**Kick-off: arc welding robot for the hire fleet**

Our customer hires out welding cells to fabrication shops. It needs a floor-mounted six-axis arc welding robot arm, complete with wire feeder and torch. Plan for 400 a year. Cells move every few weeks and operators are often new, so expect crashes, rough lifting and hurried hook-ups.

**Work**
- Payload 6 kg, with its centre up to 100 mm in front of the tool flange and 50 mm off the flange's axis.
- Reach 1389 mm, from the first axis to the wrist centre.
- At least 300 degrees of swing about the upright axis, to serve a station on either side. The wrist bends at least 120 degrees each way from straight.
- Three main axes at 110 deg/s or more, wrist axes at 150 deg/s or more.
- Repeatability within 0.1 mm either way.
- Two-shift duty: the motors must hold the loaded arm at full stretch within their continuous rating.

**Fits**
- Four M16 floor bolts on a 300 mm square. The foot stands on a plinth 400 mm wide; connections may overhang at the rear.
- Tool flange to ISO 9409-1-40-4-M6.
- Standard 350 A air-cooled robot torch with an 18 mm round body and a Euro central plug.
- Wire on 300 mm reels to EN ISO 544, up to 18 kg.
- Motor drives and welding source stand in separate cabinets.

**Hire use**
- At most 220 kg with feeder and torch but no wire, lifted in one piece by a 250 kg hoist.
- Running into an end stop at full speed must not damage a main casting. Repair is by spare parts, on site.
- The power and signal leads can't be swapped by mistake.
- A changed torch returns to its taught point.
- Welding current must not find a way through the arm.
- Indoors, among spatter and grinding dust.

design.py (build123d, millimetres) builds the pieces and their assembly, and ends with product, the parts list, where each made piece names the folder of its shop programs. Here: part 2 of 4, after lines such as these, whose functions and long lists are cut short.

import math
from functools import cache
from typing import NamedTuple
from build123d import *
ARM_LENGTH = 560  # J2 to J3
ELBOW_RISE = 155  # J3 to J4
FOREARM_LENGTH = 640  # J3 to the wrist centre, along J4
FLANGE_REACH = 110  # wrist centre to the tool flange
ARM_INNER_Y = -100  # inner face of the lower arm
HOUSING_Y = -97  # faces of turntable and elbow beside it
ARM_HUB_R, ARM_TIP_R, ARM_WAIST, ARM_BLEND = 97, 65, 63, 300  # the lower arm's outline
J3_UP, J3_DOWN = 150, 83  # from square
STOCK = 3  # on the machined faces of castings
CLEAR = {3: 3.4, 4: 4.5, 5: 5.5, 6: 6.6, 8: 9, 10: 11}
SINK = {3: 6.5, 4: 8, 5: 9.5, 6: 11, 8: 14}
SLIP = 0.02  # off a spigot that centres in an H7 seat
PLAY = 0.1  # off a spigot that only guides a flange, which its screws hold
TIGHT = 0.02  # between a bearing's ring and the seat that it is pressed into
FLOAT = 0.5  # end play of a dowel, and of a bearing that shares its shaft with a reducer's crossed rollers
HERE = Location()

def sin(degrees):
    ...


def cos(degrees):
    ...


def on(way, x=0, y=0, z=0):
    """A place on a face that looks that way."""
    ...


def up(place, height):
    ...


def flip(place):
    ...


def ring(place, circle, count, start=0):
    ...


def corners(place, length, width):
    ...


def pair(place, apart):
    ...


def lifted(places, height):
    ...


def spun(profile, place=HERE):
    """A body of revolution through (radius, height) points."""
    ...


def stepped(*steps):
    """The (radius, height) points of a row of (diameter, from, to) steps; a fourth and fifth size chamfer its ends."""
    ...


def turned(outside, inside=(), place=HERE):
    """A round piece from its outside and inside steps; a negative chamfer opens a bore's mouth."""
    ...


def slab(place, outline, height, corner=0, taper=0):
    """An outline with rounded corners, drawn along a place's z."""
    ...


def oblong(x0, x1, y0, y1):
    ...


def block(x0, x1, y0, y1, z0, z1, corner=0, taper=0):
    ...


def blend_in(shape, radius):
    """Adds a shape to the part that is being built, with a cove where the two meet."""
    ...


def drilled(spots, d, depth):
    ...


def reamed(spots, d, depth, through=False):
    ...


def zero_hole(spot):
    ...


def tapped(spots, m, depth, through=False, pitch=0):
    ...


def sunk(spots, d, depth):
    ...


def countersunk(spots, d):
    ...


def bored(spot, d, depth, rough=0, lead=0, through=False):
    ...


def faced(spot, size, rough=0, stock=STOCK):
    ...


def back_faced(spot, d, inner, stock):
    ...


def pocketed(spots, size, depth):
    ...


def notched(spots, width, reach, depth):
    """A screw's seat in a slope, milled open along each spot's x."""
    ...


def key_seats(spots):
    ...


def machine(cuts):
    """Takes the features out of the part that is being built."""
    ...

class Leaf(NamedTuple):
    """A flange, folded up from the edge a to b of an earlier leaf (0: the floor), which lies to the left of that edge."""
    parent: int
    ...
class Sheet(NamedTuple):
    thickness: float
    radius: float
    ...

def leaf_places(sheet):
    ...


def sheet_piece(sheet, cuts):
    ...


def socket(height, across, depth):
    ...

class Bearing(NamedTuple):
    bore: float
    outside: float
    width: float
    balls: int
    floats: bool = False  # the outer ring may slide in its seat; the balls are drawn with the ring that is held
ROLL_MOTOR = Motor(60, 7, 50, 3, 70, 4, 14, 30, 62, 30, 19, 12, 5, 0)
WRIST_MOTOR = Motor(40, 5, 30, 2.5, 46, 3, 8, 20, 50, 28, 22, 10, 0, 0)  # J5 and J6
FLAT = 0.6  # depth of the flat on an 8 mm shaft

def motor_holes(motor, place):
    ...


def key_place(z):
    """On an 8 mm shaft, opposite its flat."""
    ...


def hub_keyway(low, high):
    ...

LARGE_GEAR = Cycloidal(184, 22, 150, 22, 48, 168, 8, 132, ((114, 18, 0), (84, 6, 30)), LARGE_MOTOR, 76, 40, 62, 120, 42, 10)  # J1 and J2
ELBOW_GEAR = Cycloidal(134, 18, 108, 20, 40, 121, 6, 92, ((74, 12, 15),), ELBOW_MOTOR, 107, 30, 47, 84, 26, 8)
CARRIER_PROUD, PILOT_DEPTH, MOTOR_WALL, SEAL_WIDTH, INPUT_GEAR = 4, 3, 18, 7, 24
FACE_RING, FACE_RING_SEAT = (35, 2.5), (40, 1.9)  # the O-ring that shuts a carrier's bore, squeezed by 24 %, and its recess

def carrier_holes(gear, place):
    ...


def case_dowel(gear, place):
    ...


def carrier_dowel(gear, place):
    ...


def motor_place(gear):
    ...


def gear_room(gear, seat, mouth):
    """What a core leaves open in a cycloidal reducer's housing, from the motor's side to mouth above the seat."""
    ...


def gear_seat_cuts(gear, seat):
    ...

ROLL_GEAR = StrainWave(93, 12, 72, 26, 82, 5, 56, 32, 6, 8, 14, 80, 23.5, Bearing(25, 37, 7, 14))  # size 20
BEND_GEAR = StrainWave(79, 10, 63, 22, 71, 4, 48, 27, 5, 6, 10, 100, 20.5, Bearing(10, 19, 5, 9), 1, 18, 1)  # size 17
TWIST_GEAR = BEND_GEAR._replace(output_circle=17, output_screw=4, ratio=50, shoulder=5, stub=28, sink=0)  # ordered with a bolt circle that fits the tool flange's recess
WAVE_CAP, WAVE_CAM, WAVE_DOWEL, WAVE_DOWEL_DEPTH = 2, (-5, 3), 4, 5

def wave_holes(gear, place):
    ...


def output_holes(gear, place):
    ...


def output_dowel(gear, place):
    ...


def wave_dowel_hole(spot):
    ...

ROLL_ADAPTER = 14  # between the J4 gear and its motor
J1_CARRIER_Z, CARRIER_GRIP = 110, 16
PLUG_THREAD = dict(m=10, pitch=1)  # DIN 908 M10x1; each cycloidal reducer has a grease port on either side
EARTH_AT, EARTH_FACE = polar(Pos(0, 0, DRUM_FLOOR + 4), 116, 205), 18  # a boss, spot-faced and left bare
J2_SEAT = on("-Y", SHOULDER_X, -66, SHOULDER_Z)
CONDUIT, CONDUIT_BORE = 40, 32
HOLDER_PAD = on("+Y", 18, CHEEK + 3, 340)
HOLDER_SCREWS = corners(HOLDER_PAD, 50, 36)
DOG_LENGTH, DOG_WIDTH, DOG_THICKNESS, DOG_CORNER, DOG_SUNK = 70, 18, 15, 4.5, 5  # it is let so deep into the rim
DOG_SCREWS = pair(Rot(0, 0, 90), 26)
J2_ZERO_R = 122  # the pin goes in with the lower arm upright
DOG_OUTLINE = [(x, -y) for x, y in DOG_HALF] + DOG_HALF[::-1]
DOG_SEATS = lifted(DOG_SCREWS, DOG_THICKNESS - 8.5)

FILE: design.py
DOG_CUTS = [sunk(lifted(DOG_SCREWS, DOG_THICKNESS), SINK[8], 8.5), drilled(DOG_SEATS, CLEAR[8], DOG_THICKNESS - 8.5)]


def make_stop_dog():
    with BuildPart() as dog:
        add(slab(HERE, DOG_OUTLINE, DOG_THICKNESS, DOG_CORNER))
        machine(DOG_CUTS)
    return dog.part


def make_grease_plug():
    with BuildPart() as plug:
        add(turned([(10, -8, 0, 0.6), (14, 0, 3, 0, 0.5)]))
        add(socket(3, 5, 5), mode=Mode.SUBTRACT)
    return plug.part


def make_eye_bolt():  # DIN 580 M10
    with BuildPart() as eye:
        with Locations(Pos(0, 0, 24) * Rot(0, 90, 0)):
            Torus(17.5, 5)
        add(spun([(0, -17), (4, -17), (5, -16), (5, 0), (12.5, 0), (12.5, 3), (8, 9), (0, 9)]))
    return eye.part


def make_conduit_flange(length, width, screws):
    with BuildPart() as flange:
        add(block(-length / 2, length / 2, -width / 2, width / 2, 0, 4, 5))
        add(turned([(CONDUIT + 6, 4, 13, 0, 1.5)]))
        add(turned([(CONDUIT_BORE, 0, 4), (CONDUIT + 0.4, 4, 13)]), mode=Mode.SUBTRACT)
        machine([drilled(corners(Pos(0, 0, 4), *screws), CLEAR[4], 4)])
    return flange.part


CLAMP_HEIGHT, CLAMP_SCREWS = 46, 50


def make_conduit_clamp():
    with BuildPart() as clamp:
        add(slab(on("-Y", y=8), oblong(-31, 31, 0, CLAMP_HEIGHT), 16, 1))
        machine([drilled([on("-Y", 0, -8, CLAMP_HEIGHT / 2)], CONDUIT + 0.4, 16), drilled(pair(Pos(0, 0, CLAMP_HEIGHT), CLAMP_SCREWS), CLEAR[5], CLAMP_HEIGHT)])
    return clamp.part


# ---------------------------------------------------------------- holder for a 300 mm wire reel, on the far cheek
# The reel and its wire conduit are the user's. The holder stands off the cheek, so that both pass beyond the end of the J3 motor
HOLDER_OUTLINE = [(-60, 394), (54, 394), (54, 415), (-244, 695), (-296, 680), (-312, 640), (-151, 402)]
HOLDER_T, HOLDER_REACH, HOLDER_FOOT = 6, 95, 114
HOLDER_FACE = HOLDER_PAD.position.Y + HOLDER_REACH + 4 * HOLDER_T
HOLDER = Sheet(HOLDER_T, HOLDER_T, on("-Y", y=HOLDER_FACE), HOLDER_OUTLINE, (
    Leaf(0, *HOLDER_OUTLINE[:2], 90, HOLDER_REACH),
    Leaf(1, (HOLDER_FOOT, HOLDER_REACH), (0, HOLDER_REACH), -90, 68, 8),
    Leaf(0, *HOLDER_OUTLINE[4:6], -90, 36, 5)))
SPINDLE_AT, SPINDLE_SCREWS = on("+Y", -135, HOLDER_FACE, 494), 66
LINER_AT = leaf_places(HOLDER)[3] * Pos(math.dist(*HOLDER_OUTLINE[4:6]) / 2, 22, HOLDER_T)
HOLDER_CUTS = [drilled(lifted(HOLDER_SCREWS, HOLDER_T), CLEAR[8], HOLDER_T), drilled(pair(SPINDLE_AT, SPINDLE_SCREWS), CLEAR[6], HOLDER_T),
               tapped([LINER_AT], 10, HOLDER_T, through=True, pitch=1)]
# The hub is all plastic, so that the live reel is insulated; it takes an EN ISO 544 reel, 103 wide with a 50.5 bore and a drive hole at radius 44.5
SPINDLE_THREADS, HUB_SEAT, REEL_WIDTH, HUB_END, REEL_PIN = pair(on("-Z"), SPINDLE_SCREWS), 19, 103, 142, 44.5


def make_reel_holder():
    return sheet_piece(HOLDER, HOLDER_CUTS)


def lathe_piece(steps, cuts=()):
    with BuildPart() as piece:
        add(turned(*steps))
        machine(cuts)
    return piece.part


def make_reel_spindle():
    """With the nut at its end that sets the brake's spring."""
    return lathe_piece(([(84, 0, 12.9, 0.5, 0.5), (24, 12.9, 110.1), (38, 110.1, 126), (22, 126, 136, 0, 1)], []), [sunk(SPINDLE_THREADS, 6, 11)])


def make_reel_hub():
    with BuildPart() as hub:
        add(turned([(110, 13, HUB_SEAT, 1), (50, HUB_SEAT, HUB_END, 0, 1.5)], [(24.2, 13, 22), (42, 22, 102), (24.2, 102, 110), (42, 110, HUB_END)]))
        add(turned([(9.5, 0, 14, 0, 2)], place=Pos(REEL_PIN, 0, HUB_SEAT)))
    return hub.part


def make_reel_nut():
    with BuildPart() as nut:
        add(turned([(90, 0, 4, 0, 1), (72, 4, 18, 0, 2)], [(50, 0, 18)]))
        machine([drilled(ring(Pos(0, 0, 18), 82, 8), 18, 14)])
    return nut.part


def make_liner_coupling():
    return turned([(10, -6, 0, 0.6), (22, 0, 22, 1, 1), (12, 22, 30), (14, 30, 33)], [(3, -6, 33)])


def make_liner_sleeve():
    return turned([(20, 22, 40, 0, 4)], [(12, 22, 30), (14, 30, 33), (3, 33, 40)])


# ---------------------------------------------------------------- lower arm: x from J2 to J3, z from the inner face outward
ARM_THICKNESS, ARM_PARTING, ARM_WALL, RECESS_FLOOR = 75, 36, 7, 38
J3_SEAT = on("-Y", y=-72)  # in the elbow
J2_CARRIER_Z = ARM_INNER_Y - (J2_SEAT.position.Y - LARGE_GEAR.out)
J3_CARRIER_Z = ARM_INNER_Y - (J3_SEAT.position.Y - ELBOW_GEAR.out)
J2_ARM_SCREWS = carrier_holes(LARGE_GEAR, Pos(0, 0, J2_CARRIER_Z + CARRIER_GRIP))
J3_ARM_SCREWS = carrier_holes(ELBOW_GEAR, Pos(ARM_LENGTH, 0, RECESS_FLOOR - 7))
ARM_CLAMPS = [Pos(x, 0, RECESS_FLOOR) * Rot(0, 0, 90) for x in (78, ARM_LENGTH - 10)]
ARM_WINDOWS = ((0, 73, 100, 29), (ARM_LENGTH, 47, 497, 25))  # tear drops: centre and radius of the hub's and of the nose's end
WINDOW_BEVEL = 3
ARM_OUTLETS = [Pos(x, 0, RECESS_FLOOR) for x in (0, ARM_LENGTH + 6)]  # for grease; the one at J3 is reached with the conduit's clamp undone
ARM_RINGS = [on("-Z", 0, 0, J2_CARRIER_Z), on("-Z", ARM_LENGTH, 0, J3_CARRIER_Z)]
J2_DOWEL, J3_DOWEL = flip(carrier_dowel(LARGE_GEAR, Pos(0, 0, J2_CARRIER_Z))), flip(carrier_dowel(ELBOW_GEAR, Pos(ARM_LENGTH, 0, J3_CARRIER_Z)))
J3_ZERO_R, ARM_PAD = 87, 19  # pads inside the arm hold the zero holes and the earth screw
ARM_EARTH = Pos(108, 10, ARM_PAD - 2)
ARM_PADS = ((J2_ZERO_R, 0), (ARM_LENGTH - J3_ZERO_R, 0), tuple(ARM_EARTH.position)[:2])


def carrier_seat_cuts(gear, x, face):
    return [bored(on("-Z", x), gear.body + 4, face - PILOT_DEPTH, gear.carrier - 12), bored(on("-Z", x, 0, face - PILOT_DEPTH), gear.carrier, PILOT_DEPTH, lead=0.8)]


ARM_CUTS = [
    *carrier_seat_cuts(LARGE_GEAR, 0, J2_CARRIER_Z),
    *carrier_seat_cuts(ELBOW_GEAR, ARM_LENGTH, J3_CARRIER_Z),
    *[bored(spot, *FACE_RING_SEAT) for spot in ARM_RINGS],
    tapped(ARM_OUTLETS, depth=RECESS_FLOOR - J3_CARRIER_Z, through=True, **PLUG_THREAD),
    sunk(lifted(J2_ARM_SCREWS, 8), SINK[8], 8),
    sunk(lifted(J3_ARM_SCREWS, 7), SINK[6], 7),
    drilled(J2_ARM_SCREWS, CLEAR[8], CARRIER_GRIP),
    drilled(J3_ARM_SCREWS, CLEAR[6], RECESS_FLOOR - 7 - J3_CARRIER_Z),
    tapped([spot for clamp in ARM_CLAMPS for spot in pair(clamp, CLAMP_SCREWS)], 5, 13),
    reamed([J2_DOWEL], 8, RECESS_FLOOR - J2_CARRIER_Z, through=True),
    reamed([J3_DOWEL], 6, ELBOW_GEAR.dowel_depth + FLOAT),
    reamed([on("-Z", J2_ZERO_R), on("-Z", ARM_LENGTH - J3_ZERO_R)], 6, 8),
    sunk([up(ARM_EARTH, 2)], EARTH_FACE, 2),
    tapped([ARM_EARTH], 6, 11),
]


def arm_outline():
    """Two hubs, blended into a straight waist."""
    def blend(x, r, way):
        far = math.sqrt((r + ARM_BLEND) ** 2 - (ARM_WAIST + ARM_BLEND) ** 2)
        share = r / (r + ARM_BLEND)
        return (x + way * far * share, (ARM_WAIST + ARM_BLEND) * share), (x + way * far, ARM_WAIST)

    (a, b), (d, c) = blend(0, ARM_HUB_R, 1), blend(ARM_LENGTH, ARM_TIP_R, -1)
    with BuildSketch() as outline:
        with BuildLine():
            RadiusArc(a, b, -ARM_BLEND)
            Line(b, c)
            RadiusArc(c, d, -ARM_BLEND)
            mirror(about=Plane.XZ)
            ThreePointArc(a, (-ARM_HUB_R, 0), (a[0], -a[1]))
            ThreePointArc(d, (ARM_LENGTH + ARM_TIP_R, 0), (d[0], -d[1]))
        make_face()
    return outline.face()


def tear_drop(x, r, nose, nose_r):
    way = math.copysign(1, nose - x)
    slope = (r - nose_r) / abs(nose - x)
    a, b = [(at + way * radius * slope, radius * math.sqrt(1 - slope ** 2)) for at, radius in ((x, r), (nose, nose_r))]
    with BuildSketch() as outline:
        with BuildLine():
            Line(a, b)
            ThreePointArc(b, (nose + way * nose_r, 0), (b[0], -b[1]))
            Line((b[0], -b[1]), (a[0], -a[1]))
            ThreePointArc((a[0], -a[1]), (x - way * r, 0), a)
        make_face()
    return outline.face()


def window_mouth(x, r, nose, nose_r):
    return tear_drop(x, r + WINDOW_BEVEL, nose, nose_r + WINDOW_BEVEL)


def drawn(face, place, height, taper):
    """A face drawn along a place's z, narrowing by the draft."""
    prism = Solid.extrude(face, (0, 0, height))
    sides = [side for side in prism.faces() if abs(side.normal_at().Z) < 0.5]
    return place * prism.draft(sides, Plane.XY, taper)


def sunk_panel():
    """A dish in the arm's face, deepest at the shoulder's end, which runs out toward the elbow."""
    with BuildPart() as dish:
        add(slab(HERE, oblong(-2, 312, -46, 46), 8, 26, 48))
        fillet(dish.edges().group_by(Axis.Z)[-1], 8)
    return Pos(158, 0, ARM_THICKNESS + 1) * Rot(0, -1.2, 0) * flip(HERE) * dish.part


@cache
def arm_outside():
    middle = Pos(0, 0, ARM_PARTING)
    with BuildPart() as arm:
        add(drawn(arm_outline(), middle, ARM_THICKNESS - ARM_PARTING, 1.5))
        add(drawn(arm_outline(), flip(middle), ARM_PARTING, 1.5))
        fillet(arm.edges().group_by(Axis.Z)[-1], 10)
        fillet(arm.edges().group_by(Axis.Z)[0], 3)
        add(sunk_panel(), mode=Mode.SUBTRACT)
        for x, y in ((136, 42), (473, 36)):
            add([spun([(0, -9), (15, -9), (14.5, 1.5), (13.5, 2.5), (0, 2.5)], Pos(x, side * y, ARM_THICKNESS)) for side in (1, -1)])
        for gear, x, face in ((LARGE_GEAR, 0, J2_CARRIER_Z), (ELBOW_GEAR, ARM_LENGTH, J3_CARRIER_Z)):
            add(spun([(0, 0), (gear.carrier / 2 - 2, 0), (gear.carrier / 2 - 4, face - STOCK), (0, face - STOCK)], Pos(x, 0, 0)), mode=Mode.SUBTRACT)
    return arm.part


@cache
def arm_room():
    half = ARM_WAIST - ARM_WALL - 1
    with BuildPart() as room:
        with Locations((90, 0, ARM_WALL)):
            Box(406, 2 * half, ARM_THICKNESS - 2 * ARM_WALL - 6, align=(Align.MIN, Align.CENTER, Align.MIN))
        fillet(room.edges(), 10)
        add([spun([(0, 0), (9.5, 0), (8.5, ARM_PAD), (0, ARM_PAD)], Pos(x, y)) for x, y in ARM_PADS], mode=Mode.SUBTRACT)
        add(block(480, 511, -22, 22, 20, RECESS_FLOOR + 4, 8))
        for window in ARM_WINDOWS:
            add(drawn(tear_drop(*window), flip(Pos(0, 0, ARM_THICKNESS + 4)), ARM_THICKNESS + 4 - RECESS_FLOOR, 3.5))
            add(drawn(window_mouth(*window), flip(Pos(0, 0, ARM_THICKNESS + 0.5)), WINDOW_BEVEL + 3, 40))
    return room.part


def make_lower_arm():
    with BuildPart() as arm:
        add(arm_outside())
        add(arm_room(), mode=Mode.SUBTRACT)
        machine(ARM_CUTS)
    return arm.part


# ---------------------------------------------------------------- elbow: origin on J3
BARREL_R, BARREL_WALL, BARREL_REAR, BARREL_FRONT = 75, 8, -95, 196
BARREL = on("+X", z=ELBOW_RISE)  # z along J4
J3_MOUTH, J3_RING_R = J3_SEAT.position.Y - HOUSING_Y, 80
J3_MOTOR_FACE = flip(J3_SEAT * motor_place(ELBOW_GEAR))
J4_SEAT, PARTITION = up(BARREL, 1), 14
ROLL_BEARING = Bearing(100, 125, 13, 24, floats=True)
BARREL_BACK, BARREL_NOSE = flip(up(BARREL, BARREL_REAR)), up(BARREL, BARREL_FRONT)
CAP_CIRCLE, RING_CIRCLE = 132, 138
JUNCTION_AT, JUNCTION_SCREWS, JUNCTION_WINDOW = on("-Y", 85, -78, ELBOW_RISE), (66, 112), oblong(-21, 21, -44, 44)
TRAY_Z = ELBOW_RISE + 90
TRAY_PADS = [on("+Z", x, 0, TRAY_Z) for x in (-20, 105)]
TRAY_SCREWS = [pad * Pos(0, y) for pad in TRAY_PADS for y in (21, -21)]
# The J3 stop is a hardened pin in a sleeve, midway between the two places that the lower arm can reach; it is pressed to its hole's floor with retaining compound
J3_STOP_R, J3_STOP_ANGLE, J3_PIN, J3_PIN_DEPTH, J3_SLEEVE = 86, 90 + (J3_DOWN - J3_UP) / 2, (16, 75), 51, (26, 22)
J3_BUFFER = on("-Y", J3_STOP_R * cos(J3_STOP_ANGLE), HOUSING_Y, J3_STOP_R * sin(J3_STOP_ANGLE))
# The arm's flank wedges the pin outward, so its boss is broad and deep, and a rib ties it to the junction box's pad
J3_BOSS_HALF, J3_BOSS_DEPTH = 20, J3_PIN_DEPTH + 9
J3_LUG = up(J3_SEAT, J3_MOUTH) * Rot(0, 0, 220)  # its zero pin goes in with the forearm 50 degrees above square
J3_GREASE = on("-X", -66, 0, 0)
J3_GLAND = on("+Y", 50, 80, ELBOW_RISE)
WEB_HALF = 8
WEB_HOLE, ROLL_MARK = on("-Y", 66, -WEB_HALF, 60), on("-Y", 176, -78, ELBOW_RISE)  # a hole for the lifting hook, and the J4 zero hole
ELBOW_PLUG, ELBOW_PLUG_SCREWS = JUNCTION_AT * Pos(0, -20), 54  # under the junction box
COIL_START, SMALL_CLIP, SMALL_TAB = 96, 14, 16  # the wrist's leads are clipped at both ends of their coil
BARREL_CLIP = on("-Y", COIL_START - SMALL_TAB, -52.5, ELBOW_RISE + 17)

ELBOW_CUTS = [
    faced(up(J3_SEAT, J3_MOUTH), 2 * J3_RING_R + 56, 126),
    bored(up(J3_SEAT, J3_MOUTH), ELBOW_GEAR.flange + 2, J3_MOUTH, 98, lead=1),
    faced(J3_MOTOR_FACE, 116, 64),
    *gear_seat_cuts(ELBOW_GEAR, J3_SEAT),
    reamed([J3_BUFFER], J3_PIN[0], J3_PIN_DEPTH),
    reamed([J3_LUG * Pos(J3_ZERO_R, 0)], 6, 15, through=True),
    pocketed([up(JUNCTION_AT, STOCK)], (85, 131, 7), STOCK),  # the stop's boss leaves no room for a face mill
    tapped(pair(ELBOW_PLUG, ELBOW_PLUG_SCREWS), 4, 8),
    tapped([BARREL_CLIP], 4, 10.5, through=True),
    tapped(corners(JUNCTION_AT, *JUNCTION_SCREWS), 5, 13),
    tapped([J3_GLAND], 20, 14, through=True, pitch=1.5),
    faced(BARREL_BACK, 2 * BARREL_R + 2, 110),
    bored(BARREL_BACK, 120, 4, 110, lead=0.8),
    bored(up(flip(J4_SEAT), STOCK), ROLL_GEAR.flange + 3, STOCK, 64),
    bored(flip(J4_SEAT), ROLL_GEAR.body, PARTITION, 64, lead=0.8, through=True),
    tapped(wave_holes(ROLL_GEAR, flip(J4_SEAT)), 5, PARTITION, through=True),
    wave_dowel_hole(case_dowel(ROLL_GEAR, flip(J4_SEAT))),
    tapped(ring(BARREL_BACK, CAP_CIRCLE, 4), 5, 12),
    faced(BARREL_NOSE, 2 * BARREL_R + 2, 112),
    bored(BARREL_NOSE, ROLL_BEARING.outside, ROLL_BEARING.width + 2 * FLOAT, 112, lead=0.6),
    tapped(ring(BARREL_NOSE, RING_CIRCLE, 4, 45), 4, 10),
    *[faced(pad, (30, 68, 0)) for pad in TRAY_PADS],
    tapped(TRAY_SCREWS, 8, 16),
]
ELBOW_JIG_CUTS = [tapped([J3_GREASE], depth=25, through=True, **PLUG_THREAD), drilled([flip(up(WEB_HOLE, -2 * WEB_HALF))], 18, 2 * WEB_HALF), zero_hole(ROLL_MARK)]


def rib(outline, half, edge=0):
    """A rib across the elbow's middle plane, with draft to both sides."""
    with BuildPart() as body:
        add(slab(on("-Y"), outline, half, edge + 2, 2))
        if edge:
            fillet(body.edges().group_by(Axis.Y)[0], edge)
        mirror(about=Plane.XZ)
    return body.part


def elbow_hub():
    """The J3 reducer's housing, with the neck and the strut that carry the barrel."""
    back, mouth = -ELBOW_GEAR.motor_face - STOCK, J3_MOUTH + STOCK
    with BuildPart() as hub:
        add(spun([(0, back), (56, back), (58, -50), (J3_RING_R, -12), (J3_RING_R, mouth), (0, mouth)], J3_SEAT))
        fillet(hub.edges().filter_by(GeomType.CIRCLE).sort_by(Axis.Y)[1:3], 20)
        blend_in(rib([(-44, 0), (28, 0), (28, 112), (-72, 112)], 29, 5), 5)
        blend_in(rib([(40, -24), (164, 108), (140, 108), (24, -13)], 28, 4), 5)
    return hub.part


@cache
def elbow_outside():
    with BuildPart() as elbow:
        add(turned([(2 * BARREL_R, BARREL_REAR - STOCK, BARREL_FRONT + STOCK)], place=BARREL))
        blend_in(elbow_hub(), 6)
        blend_in(rib([(-20, 20), (40, 0), (140, 96), (-20, 96)], WEB_HALF), 3)
        for pad in TRAY_PADS:
            blend_in(rib(oblong(pad.position.X - 14, pad.position.X + 14, ELBOW_RISE + 58, TRAY_Z + STOCK + 1), 32), 3)
        blend_in(spun([(0, -12), (17, -12), (16, 0), (0, 0)], J3_GLAND), 3)
        add(slab(up(JUNCTION_AT, -50), oblong(-43, 43, -66, 66), 50 + STOCK, 8, 1.5))
        add(slab(up(ROLL_MARK, -8), oblong(-13, 13, -8, 8), 8, 4, 3))
        boss_foot = up(J3_BUFFER, -J3_BOSS_DEPTH)
        add(slab(boss_foot, oblong(-J3_BOSS_HALF, J3_BOSS_HALF, -39, 17), J3_BOSS_DEPTH + STOCK, 10))
        add(slab(boss_foot, oblong(-J3_BOSS_HALF, J3_BOSS_HALF, 0, 26), boss_foot.position.Y - JUNCTION_AT.position.Y + STOCK, 4))
        add(slab(up(J3_LUG, STOCK), oblong(70, 95, -15, 15), -18, 4))
        add(spun([(0, -14), (13, -14), (10, 0), (0, 0)], J3_GREASE))
    return elbow.part


@cache
def elbow_rooms():
    """The barrel's two chambers with the junction box's window, and the J3 reducer's room."""
    inner, seat = 2 * (BARREL_R - BARREL_WALL), J4_SEAT.position.X
    with BuildPart() as barrel:
        add(turned([(114, BARREL_REAR - 5, BARREL_REAR + 17), (inner, BARREL_REAR + 17, seat - STOCK, 8, 3), (ROLL_GEAR.body - 6, seat - STOCK, seat + PARTITION),
                    (inner, seat + PARTITION, BARREL_FRONT - 20, 3, 7), (ROLL_BEARING.outside - 7, BARREL_FRONT - 20, BARREL_FRONT + 5)], place=BARREL))
        add(slab(up(JUNCTION_AT, 5), JUNCTION_WINDOW, -48, 8))
        add(slab(BARREL_CLIP, oblong(-8, 6, -8, 44), -10.5, 3), mode=Mode.SUBTRACT)  # a ledge for the clip
        add(slab(up(J4_SEAT, -8), oblong(-64, -50, -14, 14), PARTITION + 12, 6))  # the J4 motor's leads pass here
    return barrel.part, gear_room(ELBOW_GEAR, J3_SEAT, J3_MOUTH)


def make_elbow_housing():
    with BuildPart() as elbow:
        add(elbow_outside())
        add(list(elbow_rooms()), mode=Mode.SUBTRACT)
        machine(ELBOW_CUTS + ELBOW_JIG_CUTS)
    return elbow.part


CAP_HEIGHT, CAP_TIP_R, CAP_GRIP = 52, 52, 10
CAP_SCREWS = ring(Pos(0, 0, CAP_GRIP), CAP_CIRCLE, 4)
CAP_NOTCH, CAP_NOTCH_DEPTH = 10, 28  # the screws' seats are milled from the rim, as a drill would walk off the cone
CAP_CUTS = [notched(lifted(CAP_SCREWS, CAP_NOTCH_DEPTH), CAP_NOTCH, BARREL_R - CAP_CIRCLE / 2, CAP_NOTCH_DEPTH), drilled(CAP_SCREWS, CLEAR[5], CAP_GRIP)]
CAP_SPIGOT = [(120 - 1.5 * PLAY, -3, 0, 0.5)]


def rear_cap_body(spigot):
    """spigot: the outline from the bore's mouth to the rim, as cast or as turned."""
    with BuildPart() as cap:
        with BuildSketch(Plane.XZ) as section:
            Polygon(*spigot, (BARREL_R - 0.3, 13), (CAP_TIP_R, CAP_HEIGHT), (0, CAP_HEIGHT), (0, CAP_HEIGHT - 5), (CAP_TIP_R - 5, CAP_HEIGHT - 5), (54, 24), align=None)
            fillet([v for v in section.vertices() if v.X > 0 and v.Y > 12], 5)
        revolve(axis=Axis.Z)
    return cap.part


def make_rear_cap():
    with BuildPart() as cap:
        add(rear_cap_body([(55, -3), *stepped(*CAP_SPIGOT), (BARREL_R, 0)]))
        machine(CAP_CUTS)
    return cap.part


JUNCTION_OUTLINE, JUNCTION_HEIGHT, JUNCTION_GRIP = oblong(-41, 41, -64, 64), 44, 12
JUNCTION_OUTLET, JUNCTION_OUTLET_SCREWS = Pos(-5, -17, JUNCTION_HEIGHT), (44, 44)
USER_SOCKET, AIR_PORT = Pos(-18, 31, JUNCTION_HEIGHT), Pos(14, 31, JUNCTION_HEIGHT)
JUNCTION_CUTS = [
    pocketed([on("-Z")], (70, 86, 8), JUNCTION_HEIGHT - 7),
    pocketed(corners(Pos(0, 0, JUNCTION_HEIGHT), 82, 128), (30, 30, 7), JUNCTION_HEIGHT - JUNCTION_GRIP),
    drilled(corners(Pos(0, 0, JUNCTION_GRIP), *JUNCTION_SCREWS), CLEAR[5], JUNCTION_GRIP),
    bored(JUNCTION_OUTLET, CONDUIT_BORE, 7, through=True),
    tapped(corners(JUNCTION_OUTLET, *JUNCTION_OUTLET_SCREWS), 4, 7, through=True),
    tapped([USER_SOCKET], 20, 7, through=True, pitch=1.5),
    tapped([AIR_PORT], 10, 7, through=True, pitch=1),
]


def make_junction_box():
    with BuildPart() as box:
        add(slab(HERE, JUNCTION_OUTLINE, JUNCTION_HEIGHT, 6))
        machine(JUNCTION_CUTS)
    return box.part


def make_elbow_socket():
    """A rack and panel socket for the upper harness; its shell is narrower on one side, so that the plug fits one way only."""
    with BuildPart() as shell:
        add(block(-33, 33, -15, 15, 0, 2, 4))
        add(block(-20, 20, -12, 12, -6, 0, 3))
        add(slab(Pos(0, 0, 2), [(-21, -13), (21, -13), (18, 13), (-18, 13)], 7, 3))
        add(plug_nose(0.1), mode=Mode.SUBTRACT)
        machine([drilled(pair(Pos(0, 0, 2), ELBOW_PLUG_SCREWS), CLEAR[4], 2)])
    return shell.part


def plug_nose(play):
    return slab(Pos(0, 0, 2), [(-19 - play, -11 - play), (19 + play, -11 - play), (16.5 + play, 11 + play), (-16.5 - play, 11 + play)], 7, 2)


def make_elbow_plug():
    with BuildPart() as plug:
        add(plug_nose(0))
        add(block(-21, 21, -13, 13, 9, 18, 3))
    return plug.part


def make_j3_buffer():
    return turned([(J3_SLEEVE[0], 0, J3_SLEEVE[1], 0, 2)], [(J3_PIN[0] - 0.4, 0, J3_SLEEVE[1])])


def make_angle_connector():
    with BuildPart() as connector:
        add(turned([(20, -7, 0, 0.8), (36, 0, 5, 0.5, 0.5), (30, 5, 9), (34, 9, 21, 1, 1), (26, 21, 36)]))
        with Locations((0, 0, 36)):
            Sphere(14)
        add(turned([(24, 0, 20), (29, 20, 38, 1, 3)], place=Pos(0, 0, 36) * Rot(0, 0, 200) * Rot(0, 90, 0)))
    return connector.part


def make_air_fitting():
    with BuildPart() as fitting:
        add(socket(9, 16, 9))
        add(turned([(4.6, -16, -6, 0.5), (10, -6, 0, 0.6), (14, 0, 16)]))
        machine([drilled([Pos(0, 0, 16)], 3, 32), sunk([Pos(0, 0, 16)], 6, 15), sunk([Pos(0, 0, 16)], 9, 7), sunk([Pos(0, 0, 11)], 10, 2)])
    return fitting.part


def make_air_collar():
    return turned([(10, 9, 11), (9, 11, 16), (13, 16, 19, 0, 0.6)], [(6, 9, 19)])


def make_hole_plug():
    return turned([(18.2, -10, 0, 1), (24, 0, 1.5, 0, 0.8)], [(13, -10, -1), (0, -1, 1.5)])


def make_cable_gland():
    with BuildPart() as gland:
        add(socket(6, 24, 6))
        add(turned([(20, -9, 0, 0.8), (22, 0, 22, 0, 3)]))
        machine([drilled([Pos(0, 0, 22)], 15, 31)])
    return gland.part


# ---------------------------------------------------------------- J4 drive line: z along the axis, from the reducer's seat
ADAPTER = [(ROLL_GEAR.flange, 0, ROLL_ADAPTER, 0.5, 0.5)], [(ROLL_MOTOR.pilot, 0, 4, -0.5), (30, 4, ROLL_ADAPTER - 3), (ROLL_GEAR.output, ROLL_ADAPTER - 3, ROLL_ADAPTER, 0, -0.5)]
ADAPTER_SCREWS = wave_holes(ROLL_GEAR, flip(Pos(0, 0, 6)))
ADAPTER_CUTS = [sunk(lifted(ADAPTER_SCREWS, 6), 9, 6), drilled(ADAPTER_SCREWS, CLEAR[5], ROLL_ADAPTER - 6), tapped(motor_holes(ROLL_MOTOR, on("-Z")), 4, ROLL_ADAPTER, through=True)]
SHAFT_START = J4_SEAT.position.X + ROLL_GEAR.out
COLLAR_START = BARREL_FRONT - FLOAT - ROLL_BEARING.width

SHAFT_LENGTH, SHAFT_D, SHAFT_BORE, SHAFT_FLOOR = COLLAR_START + PILOT_DEPTH - SHAFT_START, 56, 44, 10
SHAFT_FLANGE, SHAFT_FLANGE_T, SHAFT_CIRCLE, WINDOW_D = 74, 15, 64, 26
ROLL_SHAFT = ([(ROLL_GEAR.centre - SLIP, -3, 0, 0.4), (SHAFT_D, 0, SHAFT_LENGTH - SHAFT_FLANGE_T, 0.5), (SHAFT_FLANGE - PLAY, SHAFT_LENGTH - SHAFT_FLANGE_T, SHAFT_LENGTH, 0.5, 0.5)],
              [(0, -3, SHAFT_FLOOR), (SHAFT_BORE, SHAFT_FLOOR, SHAFT_LENGTH, 0, -1)])
SHAFT_WINDOW, SHAFT_CLIP = on("+Y", 0, SHAFT_D / 2, 125), on("-X", 1.5 - SHAFT_D / 2, 0, 105) * Rot(0, 0, -90)
ROLL_SHAFT_CUTS = [
    drilled(output_holes(ROLL_GEAR, on("-Z")), CLEAR[6], SHAFT_FLOOR),
    wave_dowel_hole(flip(output_dowel(ROLL_GEAR, HERE))),
    tapped(ring(Pos(0, 0, SHAFT_LENGTH), SHAFT_CIRCLE, 6, 30), 5, SHAFT_FLANGE_T, through=True),
    wave_dowel_hole(Pos(SHAFT_CIRCLE / 2, 0, SHAFT_LENGTH)),
    bored(SHAFT_WINDOW, WINDOW_D, 11, through=True),
    pocketed([SHAFT_CLIP * Pos(9, 0, 1.5)], (34, 13, 4), 1.5),
    tapped([SHAFT_CLIP], 4, 5, through=True),
]
RING_THICKNESS, COLLAR_LENGTH, COLLAR_R, COLLAR_CIRCLE, FOREARM_SPIGOT = 4, 30.5, 77, 134, 80
COLLAR_FLANGE = ROLL_BEARING.width + FLOAT + RING_THICKNESS + 1
COLLAR = ([(ROLL_BEARING.bore + TIGHT, 0, ROLL_BEARING.width, 0.6), (106, ROLL_BEARING.width, COLLAR_FLANGE), (2 * COLLAR_R, COLLAR_FLANGE, COLLAR_LENGTH, 0.8, 0.8)],
          [(SHAFT_FLANGE, 0, PILOT_DEPTH, -0.5), (40, PILOT_DEPTH, COLLAR_LENGTH - 4), (FOREARM_SPIGOT, COLLAR_LENGTH - 4, COLLAR_LENGTH, 0, -0.5)])
COLLAR_SCREWS = ring(Pos(0, 0, PILOT_DEPTH + 14), SHAFT_CIRCLE, 6, 30)
COLLAR_DOWEL = Pos(COLLAR_CIRCLE / 2, 0, COLLAR_LENGTH)
COLLAR_CUTS = [sunk(lifted(COLLAR_SCREWS, 9.5), SINK[5], 9.5), drilled(COLLAR_SCREWS, CLEAR[5], 14),
               tapped(ring(Pos(0, 0, COLLAR_LENGTH), COLLAR_CIRCLE, 12, 15), 6, COLLAR_LENGTH - COLLAR_FLANGE, through=True),
               reamed([Pos(SHAFT_CIRCLE / 2, 0, COLLAR_LENGTH - 4)], WAVE_DOWEL, COLLAR_LENGTH - 4 - PILOT_DEPTH, through=True), reamed([COLLAR_DOWEL], 6, 8.5)]
COLLAR_JIG_CUTS = [zero_hole(on("-Y", 0, -COLLAR_R, (COLLAR_FLANGE + COLLAR_LENGTH) / 2))]  # the J4 zero hole
RING_BORE = ROLL_BEARING.outside + 1  # the bearing goes in through it, on the collar; ring and collar make a labyrinth
RING_SCREWS = ring(Pos(0, 0, RING_THICKNESS), RING_CIRCLE, 4, 45)
RING_CUTS = [drilled(RING_SCREWS, CLEAR[4], RING_THICKNESS), countersunk(RING_SCREWS, 8.96)]


def make_roll_adapter():
    return lathe_piece(ADAPTER, ADAPTER_CUTS)


def make_roll_shaft():
    return lathe_piece(ROLL_SHAFT, ROLL_SHAFT_CUTS)


def make_shaft_grommet():
    """As it lies on the shaft's wall, in the shaft's frame."""
    def tube(lip):
        return turned([(SHAFT_D + 2 * lip, 0, SHAFT_LENGTH)], [(SHAFT_BORE - lip, 0, SHAFT_LENGTH)])

    with BuildPart() as grommet:
        add(turned([(WINDOW_D + 4, -16, 4)], [(WINDOW_D - 6, -16, 4)], SHAFT_WINDOW))
        add(tube(1.6), mode=Mode.INTERSECT)
        with BuildPart(mode=Mode.SUBTRACT):
            add(tube(0))
            add(turned([(WINDOW_D, -16, 4)], place=SHAFT_WINDOW), mode=Mode.SUBTRACT)
    return grommet.part


def make_roll_collar():
    return lathe_piece(COLLAR, COLLAR_CUTS + COLLAR_JIG_CUTS)


def make_bearing_ring():
    return lathe_piece(([(2 * BARREL_R, 0, RING_THICKNESS)], [(RING_BORE, 0, RING_THICKNESS)]), RING_CUTS)


# ---------------------------------------------------------------- forearm: origin at the wrist centre
FORE_R, FORE_CROWN, FORE_HALF, FORE_SPAN = 55, 58, 60, 300
FORK_HALF, FORK_DEPTH = 43, 122  # the fork's cast root clears the insulator at both ends of J5
FORE_FOOT = on("-X", COLLAR_START + COLLAR_LENGTH - FOREARM_LENGTH)
FORE_FLANGE, NECK_R = 10, 45
BEND_BELT, TWIST_BELT = 165, 240  # centres of the two belts
J5_SEAT = on("-Y", y=50)
WRIST_BEARING = Bearing(50, 65, 7, 20, floats=True)
J5_ZERO_R = 38  # under the near cover; the pin goes in with the flange looking down
COVER_PLACES = [on("+Y", y=FORE_HALF), on("-Y", y=-FORE_HALF)]
COVER_HOLES = [(47, 0), (-47 - FORE_SPAN, 0), *[(x, y) for x in (-101, -212) for y in (47, -47)]]
PLATE_PLACES = [COVER_PLACES[0] * Pos(-BEND_BELT, 0), COVER_PLACES[1] * Pos(-TWIST_BELT, 0)]
PLATE_SCREWS = (28, 68)
FORE_SCREWS = ring(FORE_FOOT, COLLAR_CIRCLE, 12, 15)

FOREARM_CUTS = [
    *[faced(side * Pos(-FORE_SPAN / 2, 0), (FORE_SPAN + 2 * FORE_R + 4, 2 * FORE_R + 4, 0)) for side in COVER_PLACES],
    bored(COVER_PLACES[0], BEND_GEAR.flange + 1, FORE_HALF - J5_SEAT.position.Y, 54, lead=0.5),
    bored(flip(J5_SEAT), BEND_GEAR.body, J5_SEAT.position.Y - FORK_HALF, 54, lead=0.5, through=True),
    tapped(wave_holes(BEND_GEAR, flip(J5_SEAT)), 4, J5_SEAT.position.Y - FORK_HALF, through=True),
    reamed([case_dowel(BEND_GEAR, flip(J5_SEAT))], WAVE_DOWEL, J5_SEAT.position.Y - FORK_HALF, through=True),
    reamed([COVER_PLACES[1] * Pos(J5_ZERO_R, 0)], 4, FORE_HALF - FORK_HALF, through=True),
    bored(COVER_PLACES[1], WRIST_BEARING.outside, WRIST_BEARING.width + 1, 54, lead=0.5),
    bored(up(COVER_PLACES[1], -WRIST_BEARING.width - 1), 61, FORE_HALF - FORK_HALF - WRIST_BEARING.width - 1, 54, through=True),
    *[tapped([side * Pos(*hole) for hole in COVER_HOLES], 4, 10) for side in COVER_PLACES],
    *[tapped(corners(plate, *PLATE_SCREWS), 4, 12, through=True) for plate in PLATE_PLACES],
    back_faced(up(FORE_FOOT, -FORE_FLANGE), 2 * COLLAR_R + 2, 106, 5),
    drilled(FORE_SCREWS, CLEAR[6], FORE_FLANGE),
    reamed([FORE_FOOT * Pos(0, COLLAR_CIRCLE / 2)], 6, FORE_FLANGE, through=True),
]
FORE_SPIGOT = [(FOREARM_SPIGOT - PLAY, 0, PILOT_DEPTH, 0, 0.5)]


def stadium(r):
    with BuildSketch() as outline:
        with Locations((-FORE_SPAN / 2, 0)):
            SlotCenterToCenter(FORE_SPAN, 2 * r)
    return outline.face()


@cache
def forearm_outside():
    foot, lean = flip(FORE_FOOT), 1.6  # the flange's faces lean for draft
    with BuildPart() as forearm:
        for way in ("+Y", "-Y"):
            add(drawn(stadium(FORE_CROWN), on(way), FORE_HALF + STOCK, math.degrees(math.atan((FORE_CROWN - FORE_R) / FORE_HALF))))
        with BuildPart(mode=Mode.PRIVATE) as neck:
            add(spun([(0, -PILOT_DEPTH - 2), (COLLAR_R, -PILOT_DEPTH - 2), (COLLAR_R, FORE_FLANGE + 2), (NECK_R + 6, FORE_FLANGE + 2 + lean / 2), (NECK_R, FORE_FLANGE + 10),
                      (NECK_R, 62), (NECK_R + 9, 112), (0, 112)], foot))
            add(slab(up(foot, FORE_FLANGE), [(0, -51), (51, -5), (51, 5), (0, 51), (-51, 5), (-51, -5)], 85, 2))  # ribs
        blend_in(neck.part, 8)
    return forearm.part


@cache
def forearm_room():
    with BuildPart() as room:
        add(slab(on("+X", -FORE_SPAN - FORE_R), oblong(-51, 51, -48, 48), FORE_SPAN + FORE_R - FORK_DEPTH - 8, 18))
        add(on("-Y", y=FORE_HALF) * Solid.extrude(stadium(FORE_R - 6), (0, 0, 2 * FORE_HALF)), mode=Mode.INTERSECT)
        add(block(-FORE_SPAN - FORE_R, -FORE_SPAN - 38, 42, 60, -9, 9), mode=Mode.SUBTRACT)  # metal for the covers' rear screws
        add(block(-FORE_SPAN - FORE_R, -FORE_SPAN - 38, -60, -42, -9, 9), mode=Mode.SUBTRACT)
        add(slab(on("-Y", y=FORE_HALF + 6), oblong(-282, -135, -26, 26), 2 * FORE_HALF + 12, 10))
        add(turned([(66, -10, 110)], place=flip(FORE_FOOT)))
        add(block(-FORK_DEPTH, 80, -FORK_HALF, FORK_HALF, -FORE_CROWN - 2, FORE_CROWN + 2, 10))
        add(turned([(56, -FORE_HALF - 6, FORE_HALF + 6)], place=on("+Y")))
    return room.part


def make_forearm():
    with BuildPart() as forearm:
        add(forearm_outside())
        add(forearm_room(), mode=Mode.SUBTRACT)
        add(turned([(2 * COLLAR_R + 2, 0, 8)], [*FORE_SPIGOT, (0, PILOT_DEPTH, 8)], FORE_FOOT), mode=Mode.SUBTRACT)
        machine(FOREARM_CUTS)
    return forearm.part


COVER_HEIGHT, COVER_FACE_R, COVER_WALL, COVER_GRIP = 26, 41, 4, 6
COVER_SCREWS = [Pos(x, y, COVER_GRIP) for x, y in COVER_HOLES]
# The screws' seats are open toward the rim, so that no thin lip of the cast bevel stands beside them
COVER_NOTCHES = [Pos(x, y, COVER_HEIGHT) * Rot(0, 0, math.copysign(90, y) if y else 180 * (x < 0)) for x, y in COVER_HOLES]
COVER_CUTS = [faced(on("-Z", -FORE_SPAN / 2), (FORE_SPAN + 2 * FORE_R + 4, 2 * FORE_R + 4, 0), stock=2),
              notched(COVER_NOTCHES, SINK[4], SINK[4], COVER_HEIGHT - COVER_GRIP), drilled(COVER_SCREWS, CLEAR[4], COVER_GRIP)]


def crown(r, top_r, height):
    """A low rim, and over it a bevel that closes in to the flat face."""
    with BuildPart() as body:
        add(drawn(stadium(r), Pos(0, 0, -2), 8, 2))
        extrude(body.faces().sort_by(Axis.Z)[-1], amount=height - 6, taper=math.degrees(math.atan((r - top_r) / (height - 6))))
        fillet(body.edges().group_by(Axis.Z)[-1], 5)
    return body.part


def cover_outside():
    return crown(FORE_R, COVER_FACE_R, COVER_HEIGHT)


def cover_room():
    with BuildPart() as room:
        add(crown(FORE_R - 5, COVER_FACE_R - 2, COVER_HEIGHT - COVER_WALL))
        add([spun([(0, -2), (5.6, -2), (6.6, COVER_HEIGHT), (0, COVER_HEIGHT)], Pos(*hole)) for hole in COVER_HOLES], mode=Mode.SUBTRACT)
    return room.part


def make_belt_cover():
    with BuildPart() as cover:
        add(cover_outside())
        add(cover_room(), mode=Mode.SUBTRACT)
        machine(COVER_CUTS)
    return cover.part


# The motor plate slides in its slots: 7 toward the wrist, so that the belt slips over the pulleys' flanges, and 2 away from it
MOTOR_PLATE = Sheet(3, 3, HERE, oblong(-24, 28, -40.5, 40.5), corner=5)
MOTOR_PLATE_CUTS = [drilled([Pos(0, 0, 3)], WRIST_MOTOR.pilot + 0.2, 3), pocketed(corners(Pos(2.5, 0, 3), *PLATE_SCREWS), (13.5, 4.5, 2.2), 3),
                    tapped(motor_holes(WRIST_MOTOR, Pos(0, 0, 3)), 3, 3, through=True)]


def make_motor_plate():
    return sheet_piece(MOTOR_PLATE, MOTOR_PLATE_CUTS)


BELT_PITCH, BELT_WIDTH, PULLEY_TEETH, PULLEY_HUB, PULLEY_LENGTH = 3, 9, 30, 6, 17  # HTD 3M
PULLEY_R = PULLEY_TEETH * BELT_PITCH / (2 * math.pi)
PULLEY_LIFT = MOTOR_PLATE.thickness  # over the forearm's side
BELT_LIFT = PULLEY_LIFT + (PULLEY_HUB + PULLEY_LENGTH) / 2
PULLEY_SCREW = Pos(0, 0, 3.4) * Rot(0, 90, 0) * Pos(0, 0, 9)


def make_pulley():
    with BuildPart() as pulley:
        with BuildSketch(Plane.XY.offset(PULLEY_HUB)):
            Circle(PULLEY_R - 0.38)
            with PolarLocations(PULLEY_R - 0.38, PULLEY_TEETH):
                Polygon((0.3, 1.2), (-1.3, 0.6), (-1.3, -0.6), (0.3, -1.2), align=None, mode=Mode.SUBTRACT)
        extrude(amount=PULLEY_LENGTH - PULLEY_HUB)
        add(turned([(12, 0, 0.6), (18, 0.6, PULLEY_HUB), (32, PULLEY_HUB, PULLEY_HUB + 0.8)]))
        add(turned([(32, PULLEY_LENGTH - 0.8, PULLEY_LENGTH)]))
        machine([drilled([Pos(0, 0, PULLEY_LENGTH)], 8.01, PULLEY_LENGTH), sunk([PULLEY_SCREW], 3, 6)])
        add(hub_keyway(0, PULLEY_LENGTH), mode=Mode.SUBTRACT)
    return pulley.part


def make_belt(centres):
    def point(s, h):
        """s along the pitch line, clockwise from the top of the first pulley, and h outside it."""
        half = centres + math.pi * PULLEY_R
        lap, s = divmod(s, half)
        turn = max(s - centres, 0) / PULLEY_R
        x, y = min(s, centres) + (PULLEY_R + h) * math.sin(turn), (PULLEY_R + h) * math.cos(turn)
        return (centres - x, -y) if lap else (x, y)

    tooth = ((-0.95, -0.36), (-0.45, -1.5), (0.45, -1.5), (0.95, -0.36))
    with BuildPart() as belt:
        with BuildSketch(Plane.XY.offset(-BELT_WIDTH / 2)):
            with Locations((centres / 2, 0)):
                SlotCenterToCenter(centres, 2 * PULLEY_R + 1.6)
            Polygon(*[point((k + 0.5) * BELT_PITCH + u, h) for k in range(2 * centres // BELT_PITCH + PULLEY_TEETH) for u, h in tooth], align=None, mode=Mode.SUBTRACT)
        extrude(amount=BELT_WIDTH)
    return belt.part


# ---------------------------------------------------------------- wrist: origin at its centre, y along J5, z toward the flange
WRIST_R, WRIST_HALF, WRIST_ROOM, WRIST_WALL = 44, 41, 36, 6
J5_OUTPUT = J5_SEAT.position.Y - BEND_GEAR.out
WRIST_END, WRIST_DRIVEN, WRIST_IDLE = on("+Z", z=WRIST_R), on("+Y", y=WRIST_HALF), on("-Y", y=-WRIST_HALF)
WRIST_SCREWS = output_holes(BEND_GEAR, on("-Y", y=J5_OUTPUT - WRIST_WALL))
TRUNNION_CIRCLE = 43
J6_SEAT = up(WRIST_END, TWIST_GEAR.thickness)
J5_DOWEL = flip(output_dowel(BEND_GEAR, on("-Y", y=J5_OUTPUT) * Rot(0, 0, 180)))
J6_TURN = Rot(0, 0, 30)  # of the J6 reducer's case and of the nose
WRIST_GREASE = on("+X", WRIST_R, 0, 14)  # the mitre gears run in 20 g of lithium grease, grade 00
WRIST_JIG_CUTS = [tapped([WRIST_GREASE], depth=28, through=True, **PLUG_THREAD)]
WRIST_CUTS = [
    bored(WRIST_DRIVEN, BEND_GEAR.body + 3, WRIST_HALF - J5_OUTPUT - PILOT_DEPTH),
    bored(on("+Y", y=J5_OUTPUT + PILOT_DEPTH), BEND_GEAR.output, PILOT_DEPTH, lead=0.5),
    bored(WRIST_IDLE, WRIST_ROOM, WRIST_HALF + J5_OUTPUT - WRIST_WALL, lead=0.5),
    drilled(output_holes(BEND_GEAR, on("+Y", y=J5_OUTPUT)), CLEAR[5], WRIST_WALL),
    tapped(ring(WRIST_IDLE, TRUNNION_CIRCLE, 6, 30), 3, 10),
    bored(WRIST_END, TWIST_GEAR.output, PILOT_DEPTH, lead=0.5),
    bored(up(WRIST_END, -PILOT_DEPTH), 35, WRIST_R - PILOT_DEPTH),
    tapped(wave_holes(TWIST_GEAR, WRIST_END * J6_TURN), 4, 12),
    wave_dowel_hole(J5_DOWEL),
    wave_dowel_hole(case_dowel(TWIST_GEAR, WRIST_END * J6_TURN)),
    reamed([WRIST_IDLE * Pos(-J5_ZERO_R, 0)], 4, 6),
]


def wrist_outline():
    with BuildSketch() as outline:
        with BuildLine():
            ThreePointArc((-WRIST_R, 0), (0, -WRIST_R), (WRIST_R, 0))
            Polyline((WRIST_R, 0), (WRIST_R, WRIST_R), (-WRIST_R, WRIST_R), (-WRIST_R, 0))
        make_face()
        fillet(outline.vertices().group_by(Axis.Y)[-1], 3)
    return outline.face()


def make_wrist_body():
    with BuildPart() as wrist:
        extrude(Plane.XZ * wrist_outline(), amount=WRIST_HALF, both=True)
        machine(WRIST_CUTS + WRIST_JIG_CUTS)
    return wrist.part


# The trunnion carries the wrist in the near cheek, and the J6 cross shaft in two 608 bearings
SMALL_BEARING = Bearing(8, 22, 7, 7)
TRUNNION_SEAT = FORE_HALF - FLOAT - WRIST_HALF
TRUNNION_END = FORE_HALF + PULLEY_LIFT - WRIST_HALF
TRUNNION = ([(WRIST_ROOM - SLIP, -4, 0, 0.4), (WRIST_BEARING.bore + TIGHT / 2, 0, TRUNNION_SEAT, 0.6), (54, TRUNNION_SEAT, TRUNNION_END, 0, 0.4)],
            [(SMALL_BEARING.outside - TIGHT / 2, -4, 3, -0.3), (19, 3, TRUNNION_END - 7), (SMALL_BEARING.outside - TIGHT / 2, TRUNNION_END - 7, TRUNNION_END, 0, -0.3)])
TRUNNION_SCREWS = ring(Pos(0, 0, TRUNNION_END), TRUNNION_CIRCLE, 6, 30)
TRUNNION_CUTS = [drilled(TRUNNION_SCREWS, CLEAR[3], TRUNNION_END)]
BEVEL_SEAT, SHIM = WRIST_HALF - 4, 0.2  # each mitre gear bears on a shoulder, through a shim that sets the mesh
BEVEL_TEETH, BEVEL_R, BEVEL_BACK, BEVEL_FACE = 20, 15, BEVEL_SEAT - SHIM, 0.3  # stock mitre gears, module 1.5
BEVEL_SCREW = Pos(0, 0, 31) * Rot(0, 90, 0) * Pos(0, 0, 10)
CROSS_START, CROSS_END = 14, FORE_HALF + PULLEY_LIFT + PULLEY_LENGTH
CROSS_COLLAR = 11, BEVEL_SEAT + SMALL_BEARING.width, CROSS_END - PULLEY_LENGTH - SMALL_BEARING.width - 0.05  # between the bearings' inner rings
CROSS_SHAFT = [(8, CROSS_START, CROSS_COLLAR[1], 0.4), CROSS_COLLAR, (8, CROSS_COLLAR[2], CROSS_END, 0, 0.4)], []
CROSS_KEYS = [key_place(BEVEL_SEAT - 8), key_place(CROSS_END - PULLEY_LENGTH + 8)]
CROSS_SHAFT_CUTS = [pocketed([Pos(0, 0, z) * Rot(0, 90, 0) * Pos(0, 0, 4) for z in (BEVEL_SCREW.position.Z, CROSS_END - PULLEY_LENGTH + PULLEY_SCREW.position.Z + 0.6)], (7, 18, 3), FLAT),
                    key_seats(CROSS_KEYS)]


def make_trunnion():
    return lathe_piece(TRUNNION, TRUNNION_CUTS)


def make_cross_shaft():
    return lathe_piece(CROSS_SHAFT, CROSS_SHAFT_CUTS)


def make_mitre_gear():
    """The apex of the pitch cone is the origin."""
    def cone(h, share=1):
        return share * (BEVEL_R + h * cos(45)), share * (BEVEL_R - h * cos(45))

    flank = ((-2.3, 1.36), (-1.28, 1.35), (-0.65, 1.28), (0, 1.12), (0.75, 0.84), (1.5, 0.49))  # height over the pitch cone, half thickness
    sides = [*flank, *[(h, -t) for h, t in flank[::-1]]]
    ends = [Wire.make_polygon([(cone(h, share)[0], t * share, cone(h, share)[1]) for h, t in sides]) for share in (0.995, 1.005 - BEVEL_FACE)]
    toe = 1 - BEVEL_FACE
    with BuildPart() as gear:
        add(spun([(4.005, cone(-4, toe)[1]), cone(-4, toe), cone(-1.9, toe), cone(-1.9), cone(-4), (10, cone(-4)[1]), (10, BEVEL_BACK - 1), (6, BEVEL_BACK - 1), (6, BEVEL_BACK), (4.005, BEVEL_BACK)]))
        with PolarLocations(0, BEVEL_TEETH):
            add(Solid.make_loft(ends, ruled=True))
        machine([sunk([BEVEL_SCREW], 4, 7)])
        add(hub_keyway(0, BEVEL_BACK), mode=Mode.SUBTRACT)
    return gear.part


NOSE_LENGTH, NOSE_GRIP, NOSE_SEAL = 50, 40, (50, 58, 4)
NOSE = [(82, 0, 12, 0.5), (81, 12, NOSE_LENGTH, 0, 0.5)], [(TWIST_GEAR.body, 0, 19, -0.5), (53, 19, NOSE_LENGTH - 4.5), (NOSE_SEAL[1], NOSE_LENGTH - 4.5, NOSE_LENGTH, 0, -0.4)]
NOSE_SCREWS = wave_holes(TWIST_GEAR, Pos(0, 0, NOSE_GRIP))
NOSE_CUTS = [sunk(lifted(NOSE_SCREWS, NOSE_LENGTH - NOSE_GRIP), 7.5, NOSE_LENGTH - NOSE_GRIP), drilled(NOSE_SCREWS, CLEAR[4], NOSE_GRIP),
             wave_dowel_hole(case_dowel(TWIST_GEAR, on("-Z"))), reamed([case_dowel(TWIST_GEAR, Pos(0, 0, NOSE_LENGTH))], 4, 5)]  # the last is the J6 zero hole
J6_OUTPUT = J6_SEAT.position.Z + TWIST_GEAR.out
FLANGE_LENGTH, FLANGE_FLOOR, FLANGE_CIRCLE, FLANGE_RECESS = FLANGE_REACH - J6_OUTPUT, 9, 40, 25  # ISO 9409-1-40-4-M6
TOOL_FLANGE = [(TWIST_GEAR.centre - SLIP, -2, 0, 0.3), (50, 0, FLANGE_LENGTH, 1, 0.5)], [(0, -2, FLANGE_FLOOR), (FLANGE_RECESS, FLANGE_FLOOR, FLANGE_LENGTH, 0, -0.5)]
FLANGE_DOWEL = Pos(FLANGE_CIRCLE / 2, 0, FLANGE_LENGTH)
TOOL_FLANGE_CUTS = [drilled(output_holes(TWIST_GEAR, Pos(0, 0, FLANGE_FLOOR)), CLEAR[4], FLANGE_FLOOR), tapped(ring(Pos(0, 0, FLANGE_LENGTH), FLANGE_CIRCLE, 4, 45), 6, 12),
                    reamed([FLANGE_DOWEL], 6, 7), wave_dowel_hole(flip(output_dowel(TWIST_GEAR, HERE)))]


def make_wrist_nose():
    return lathe_piece(NOSE, NOSE_CUTS)


def make_tool_flange():
    return lathe_piece(TOOL_FLANGE, TOOL_FLANGE_CUTS)


# ---------------------------------------------------------------- torch mount: no metal crosses the insulator
DISC_D, DISC_THICKNESS, MOUNT_CIRCLE = 83, 16, 64
INSULATOR = [(FLANGE_RECESS - 0.05, -4, 0, 0.5), (DISC_D, 0, DISC_THICKNESS, 1, 0.5)], [(0, -4, DISC_THICKNESS - 3), (20, DISC_THICKNESS - 3, DISC_THICKNESS, 0, -0.5)]
INSULATOR_SCREWS = ring(Pos(0, 0, 7), FLANGE_CIRCLE, 4, 45)
BUSH_D, BUSH_FLANGE, BUSH_SUNK, BUSH_LENGTH = 7, 11, 5, 10.8  # the mount's screws pull on flanged steel bushes
BUSHES = ring(on("-Z", z=BUSH_SUNK), MOUNT_CIRCLE, 4, 45)
MOUNT_DOWEL = Pos(MOUNT_CIRCLE / 2, 0, DISC_THICKNESS)
INSULATOR_CUTS = [sunk(lifted(INSULATOR_SCREWS, DISC_THICKNESS - 7), 13, DISC_THICKNESS - 7), drilled(INSULATOR_SCREWS, CLEAR[6], 7),
                  sunk(lifted(BUSHES, BUSH_SUNK), BUSH_FLANGE + 1, BUSH_SUNK), reamed(BUSHES, BUSH_D, DISC_THICKNESS - BUSH_SUNK, through=True),
                  reamed([on("-Z", FLANGE_CIRCLE / 2)], 6, 7), wave_dowel_hole(MOUNT_DOWEL)]
MOUNT = [(20 - 0.05, -2.5, 0, 0.4), (DISC_D - 1, 0, DISC_THICKNESS, 0.5, 1)], []
BRACKET_SCREW_X, BRACKET_HALF, BRACKET_SUNK = (24, 35), 7, 2.5  # the bracket stands in a slot
MOUNT_SCREWS = ring(Pos(0, 0, DISC_THICKNESS), MOUNT_CIRCLE, 4, 45)
BRACKET_SCREWS = [on("-Z", -x, 0, 6) for x in BRACKET_SCREW_X]
MOUNT_CUTS = [sunk(lifted(BRACKET_SCREWS, 6), 9, 6), drilled(BRACKET_SCREWS, CLEAR[5], DISC_THICKNESS - 6), drilled(lifted([flip(spot) for spot in MOUNT_SCREWS], DISC_THICKNESS), CLEAR[5], DISC_THICKNESS),
              wave_dowel_hole(on("-Z", MOUNT_CIRCLE / 2)), pocketed([Pos(-26, 0, DISC_THICKNESS)], (40, 2 * BRACKET_HALF + 0.04, 3), BRACKET_SUNK)]
TORCH_TILT, BRACKET_TOP = 17, BRACKET_SUNK - 2 * DISC_THICKNESS
TORCH = Pos(166, 0, -184) * Rot(0, TORCH_TILT, 0)  # the clamp's centre, from the tool flange; z up the handle
TONGUE_HOLES = corners(on("+Y", -45, BRACKET_HALF), 17, 16)


def beside_torch(x, z):
    point = (TORCH * Pos(x, 0, z)).position
    return point.X, point.Z


BRACKET_OUTLINE = [(9.5, BRACKET_TOP), beside_torch(-82, -14), beside_torch(-25, -14), beside_torch(-25, 14), beside_torch(-72, 14), (40.5, BRACKET_TOP)]
BRACKET_CUTS = [tapped([TORCH * spot for spot in TONGUE_HOLES], 4, 2 * BRACKET_HALF, through=True)]
BRACKET_JIG_CUTS = [tapped([on("+Z", x, 0, BRACKET_TOP) for x in BRACKET_SCREW_X], 5, 14)]
TORCH_D, JAW_HALF, JAW_HEIGHT, JAW_GAP, JAW_BACK, TONGUE, CAP_BACK = 18, 20, 26, 1, 22, 8, 13
JAW_SCREWS, JAW_CAP_GRIP = corners(on("+X", JAW_GAP), 29, 15), 7.5
TORCH_PIN = on("-X", 1 - JAW_BACK)  # stands in a hole of the torch, and keeps its tool point when it is changed
JAW_JIG_CUTS = [drilled(lifted(TONGUE_HOLES, TONGUE), CLEAR[4], TONGUE), tapped(lifted(JAW_SCREWS, -2 * JAW_GAP), 4, 12.5), reamed([TORCH_PIN], 5, 13, through=True)]
JAW_CAP_CUTS = [sunk(lifted(JAW_SCREWS, CAP_BACK - JAW_GAP), SINK[4], CAP_BACK - JAW_GAP - JAW_CAP_GRIP), drilled(lifted(JAW_SCREWS, JAW_CAP_GRIP), CLEAR[4], JAW_CAP_GRIP)]


def make_insulator():
    return lathe_piece(INSULATOR, INSULATOR_CUTS)


def make_insulator_bush():
    return turned([(BUSH_D + TIGHT, -BUSH_LENGTH, 0, 0.4), (BUSH_FLANGE, 0, 2)], [(5, -BUSH_LENGTH, 2)])


def make_torch_mount():
    return lathe_piece(MOUNT, MOUNT_CUTS)


def bracket_outline():
    with BuildSketch() as outline:
        Polygon(*BRACKET_OUTLINE, align=None)
        fillet([v for v in outline.vertices() if 70 < v.X < 110], 10)
    return outline.face()


def make_torch_bracket():
    with BuildPart() as bracket:
        extrude(Plane.XZ * bracket_outline(), amount=BRACKET_HALF, both=True)
        machine(BRACKET_CUTS + BRACKET_JIG_CUTS)
    return bracket.part


def jaw_outline(cap):
    far = BRACKET_HALF + TONGUE
    with BuildSketch() as outline:
        if cap:
            Polygon(*oblong(JAW_GAP, CAP_BACK, -JAW_HALF, JAW_HALF), align=None)
        else:
            Polygon((-JAW_GAP, -JAW_HALF), (-JAW_GAP, JAW_HALF), (-JAW_BACK + 5, JAW_HALF), (-JAW_BACK - 4, far), (-60, far), (-60, BRACKET_HALF),
                    (-JAW_BACK + 1, BRACKET_HALF), (-JAW_BACK + 1, -JAW_HALF), align=None)
            fillet([v for v in outline.vertices() if (v.X, v.Y) == (1 - JAW_BACK, BRACKET_HALF)], 3.5)
        Circle(TORCH_D / 2, mode=Mode.SUBTRACT)
    return outline.face()


def jaw(cap, cuts):
    with BuildPart() as piece:
        extrude(jaw_outline(cap), amount=JAW_HEIGHT / 2, both=True)
        machine(cuts)
    return piece.part


def make_torch_clamp():
    return jaw(False, JAW_JIG_CUTS)


def make_clamp_cap():
    return jaw(True, JAW_CAP_CUTS)


# The air-cooled torch, about the clamp's centre; the liner's bore runs through it
HANDLE_TOP, NECK_START, NECK_STRAIGHT, NECK_BEND, NECK_RADIUS, NECK_OUT, LINER = 160, -46, 20, 31, 70, 46, 5
NECK_KNEE = Pos(-NECK_RADIUS, 0, NECK_START - NECK_STRAIGHT) * Rot(0, NECK_BEND, 0) * Pos(NECK_RADIUS, 0, 0)
NOZZLE_AT = flip(up(NECK_KNEE, -NECK_OUT))
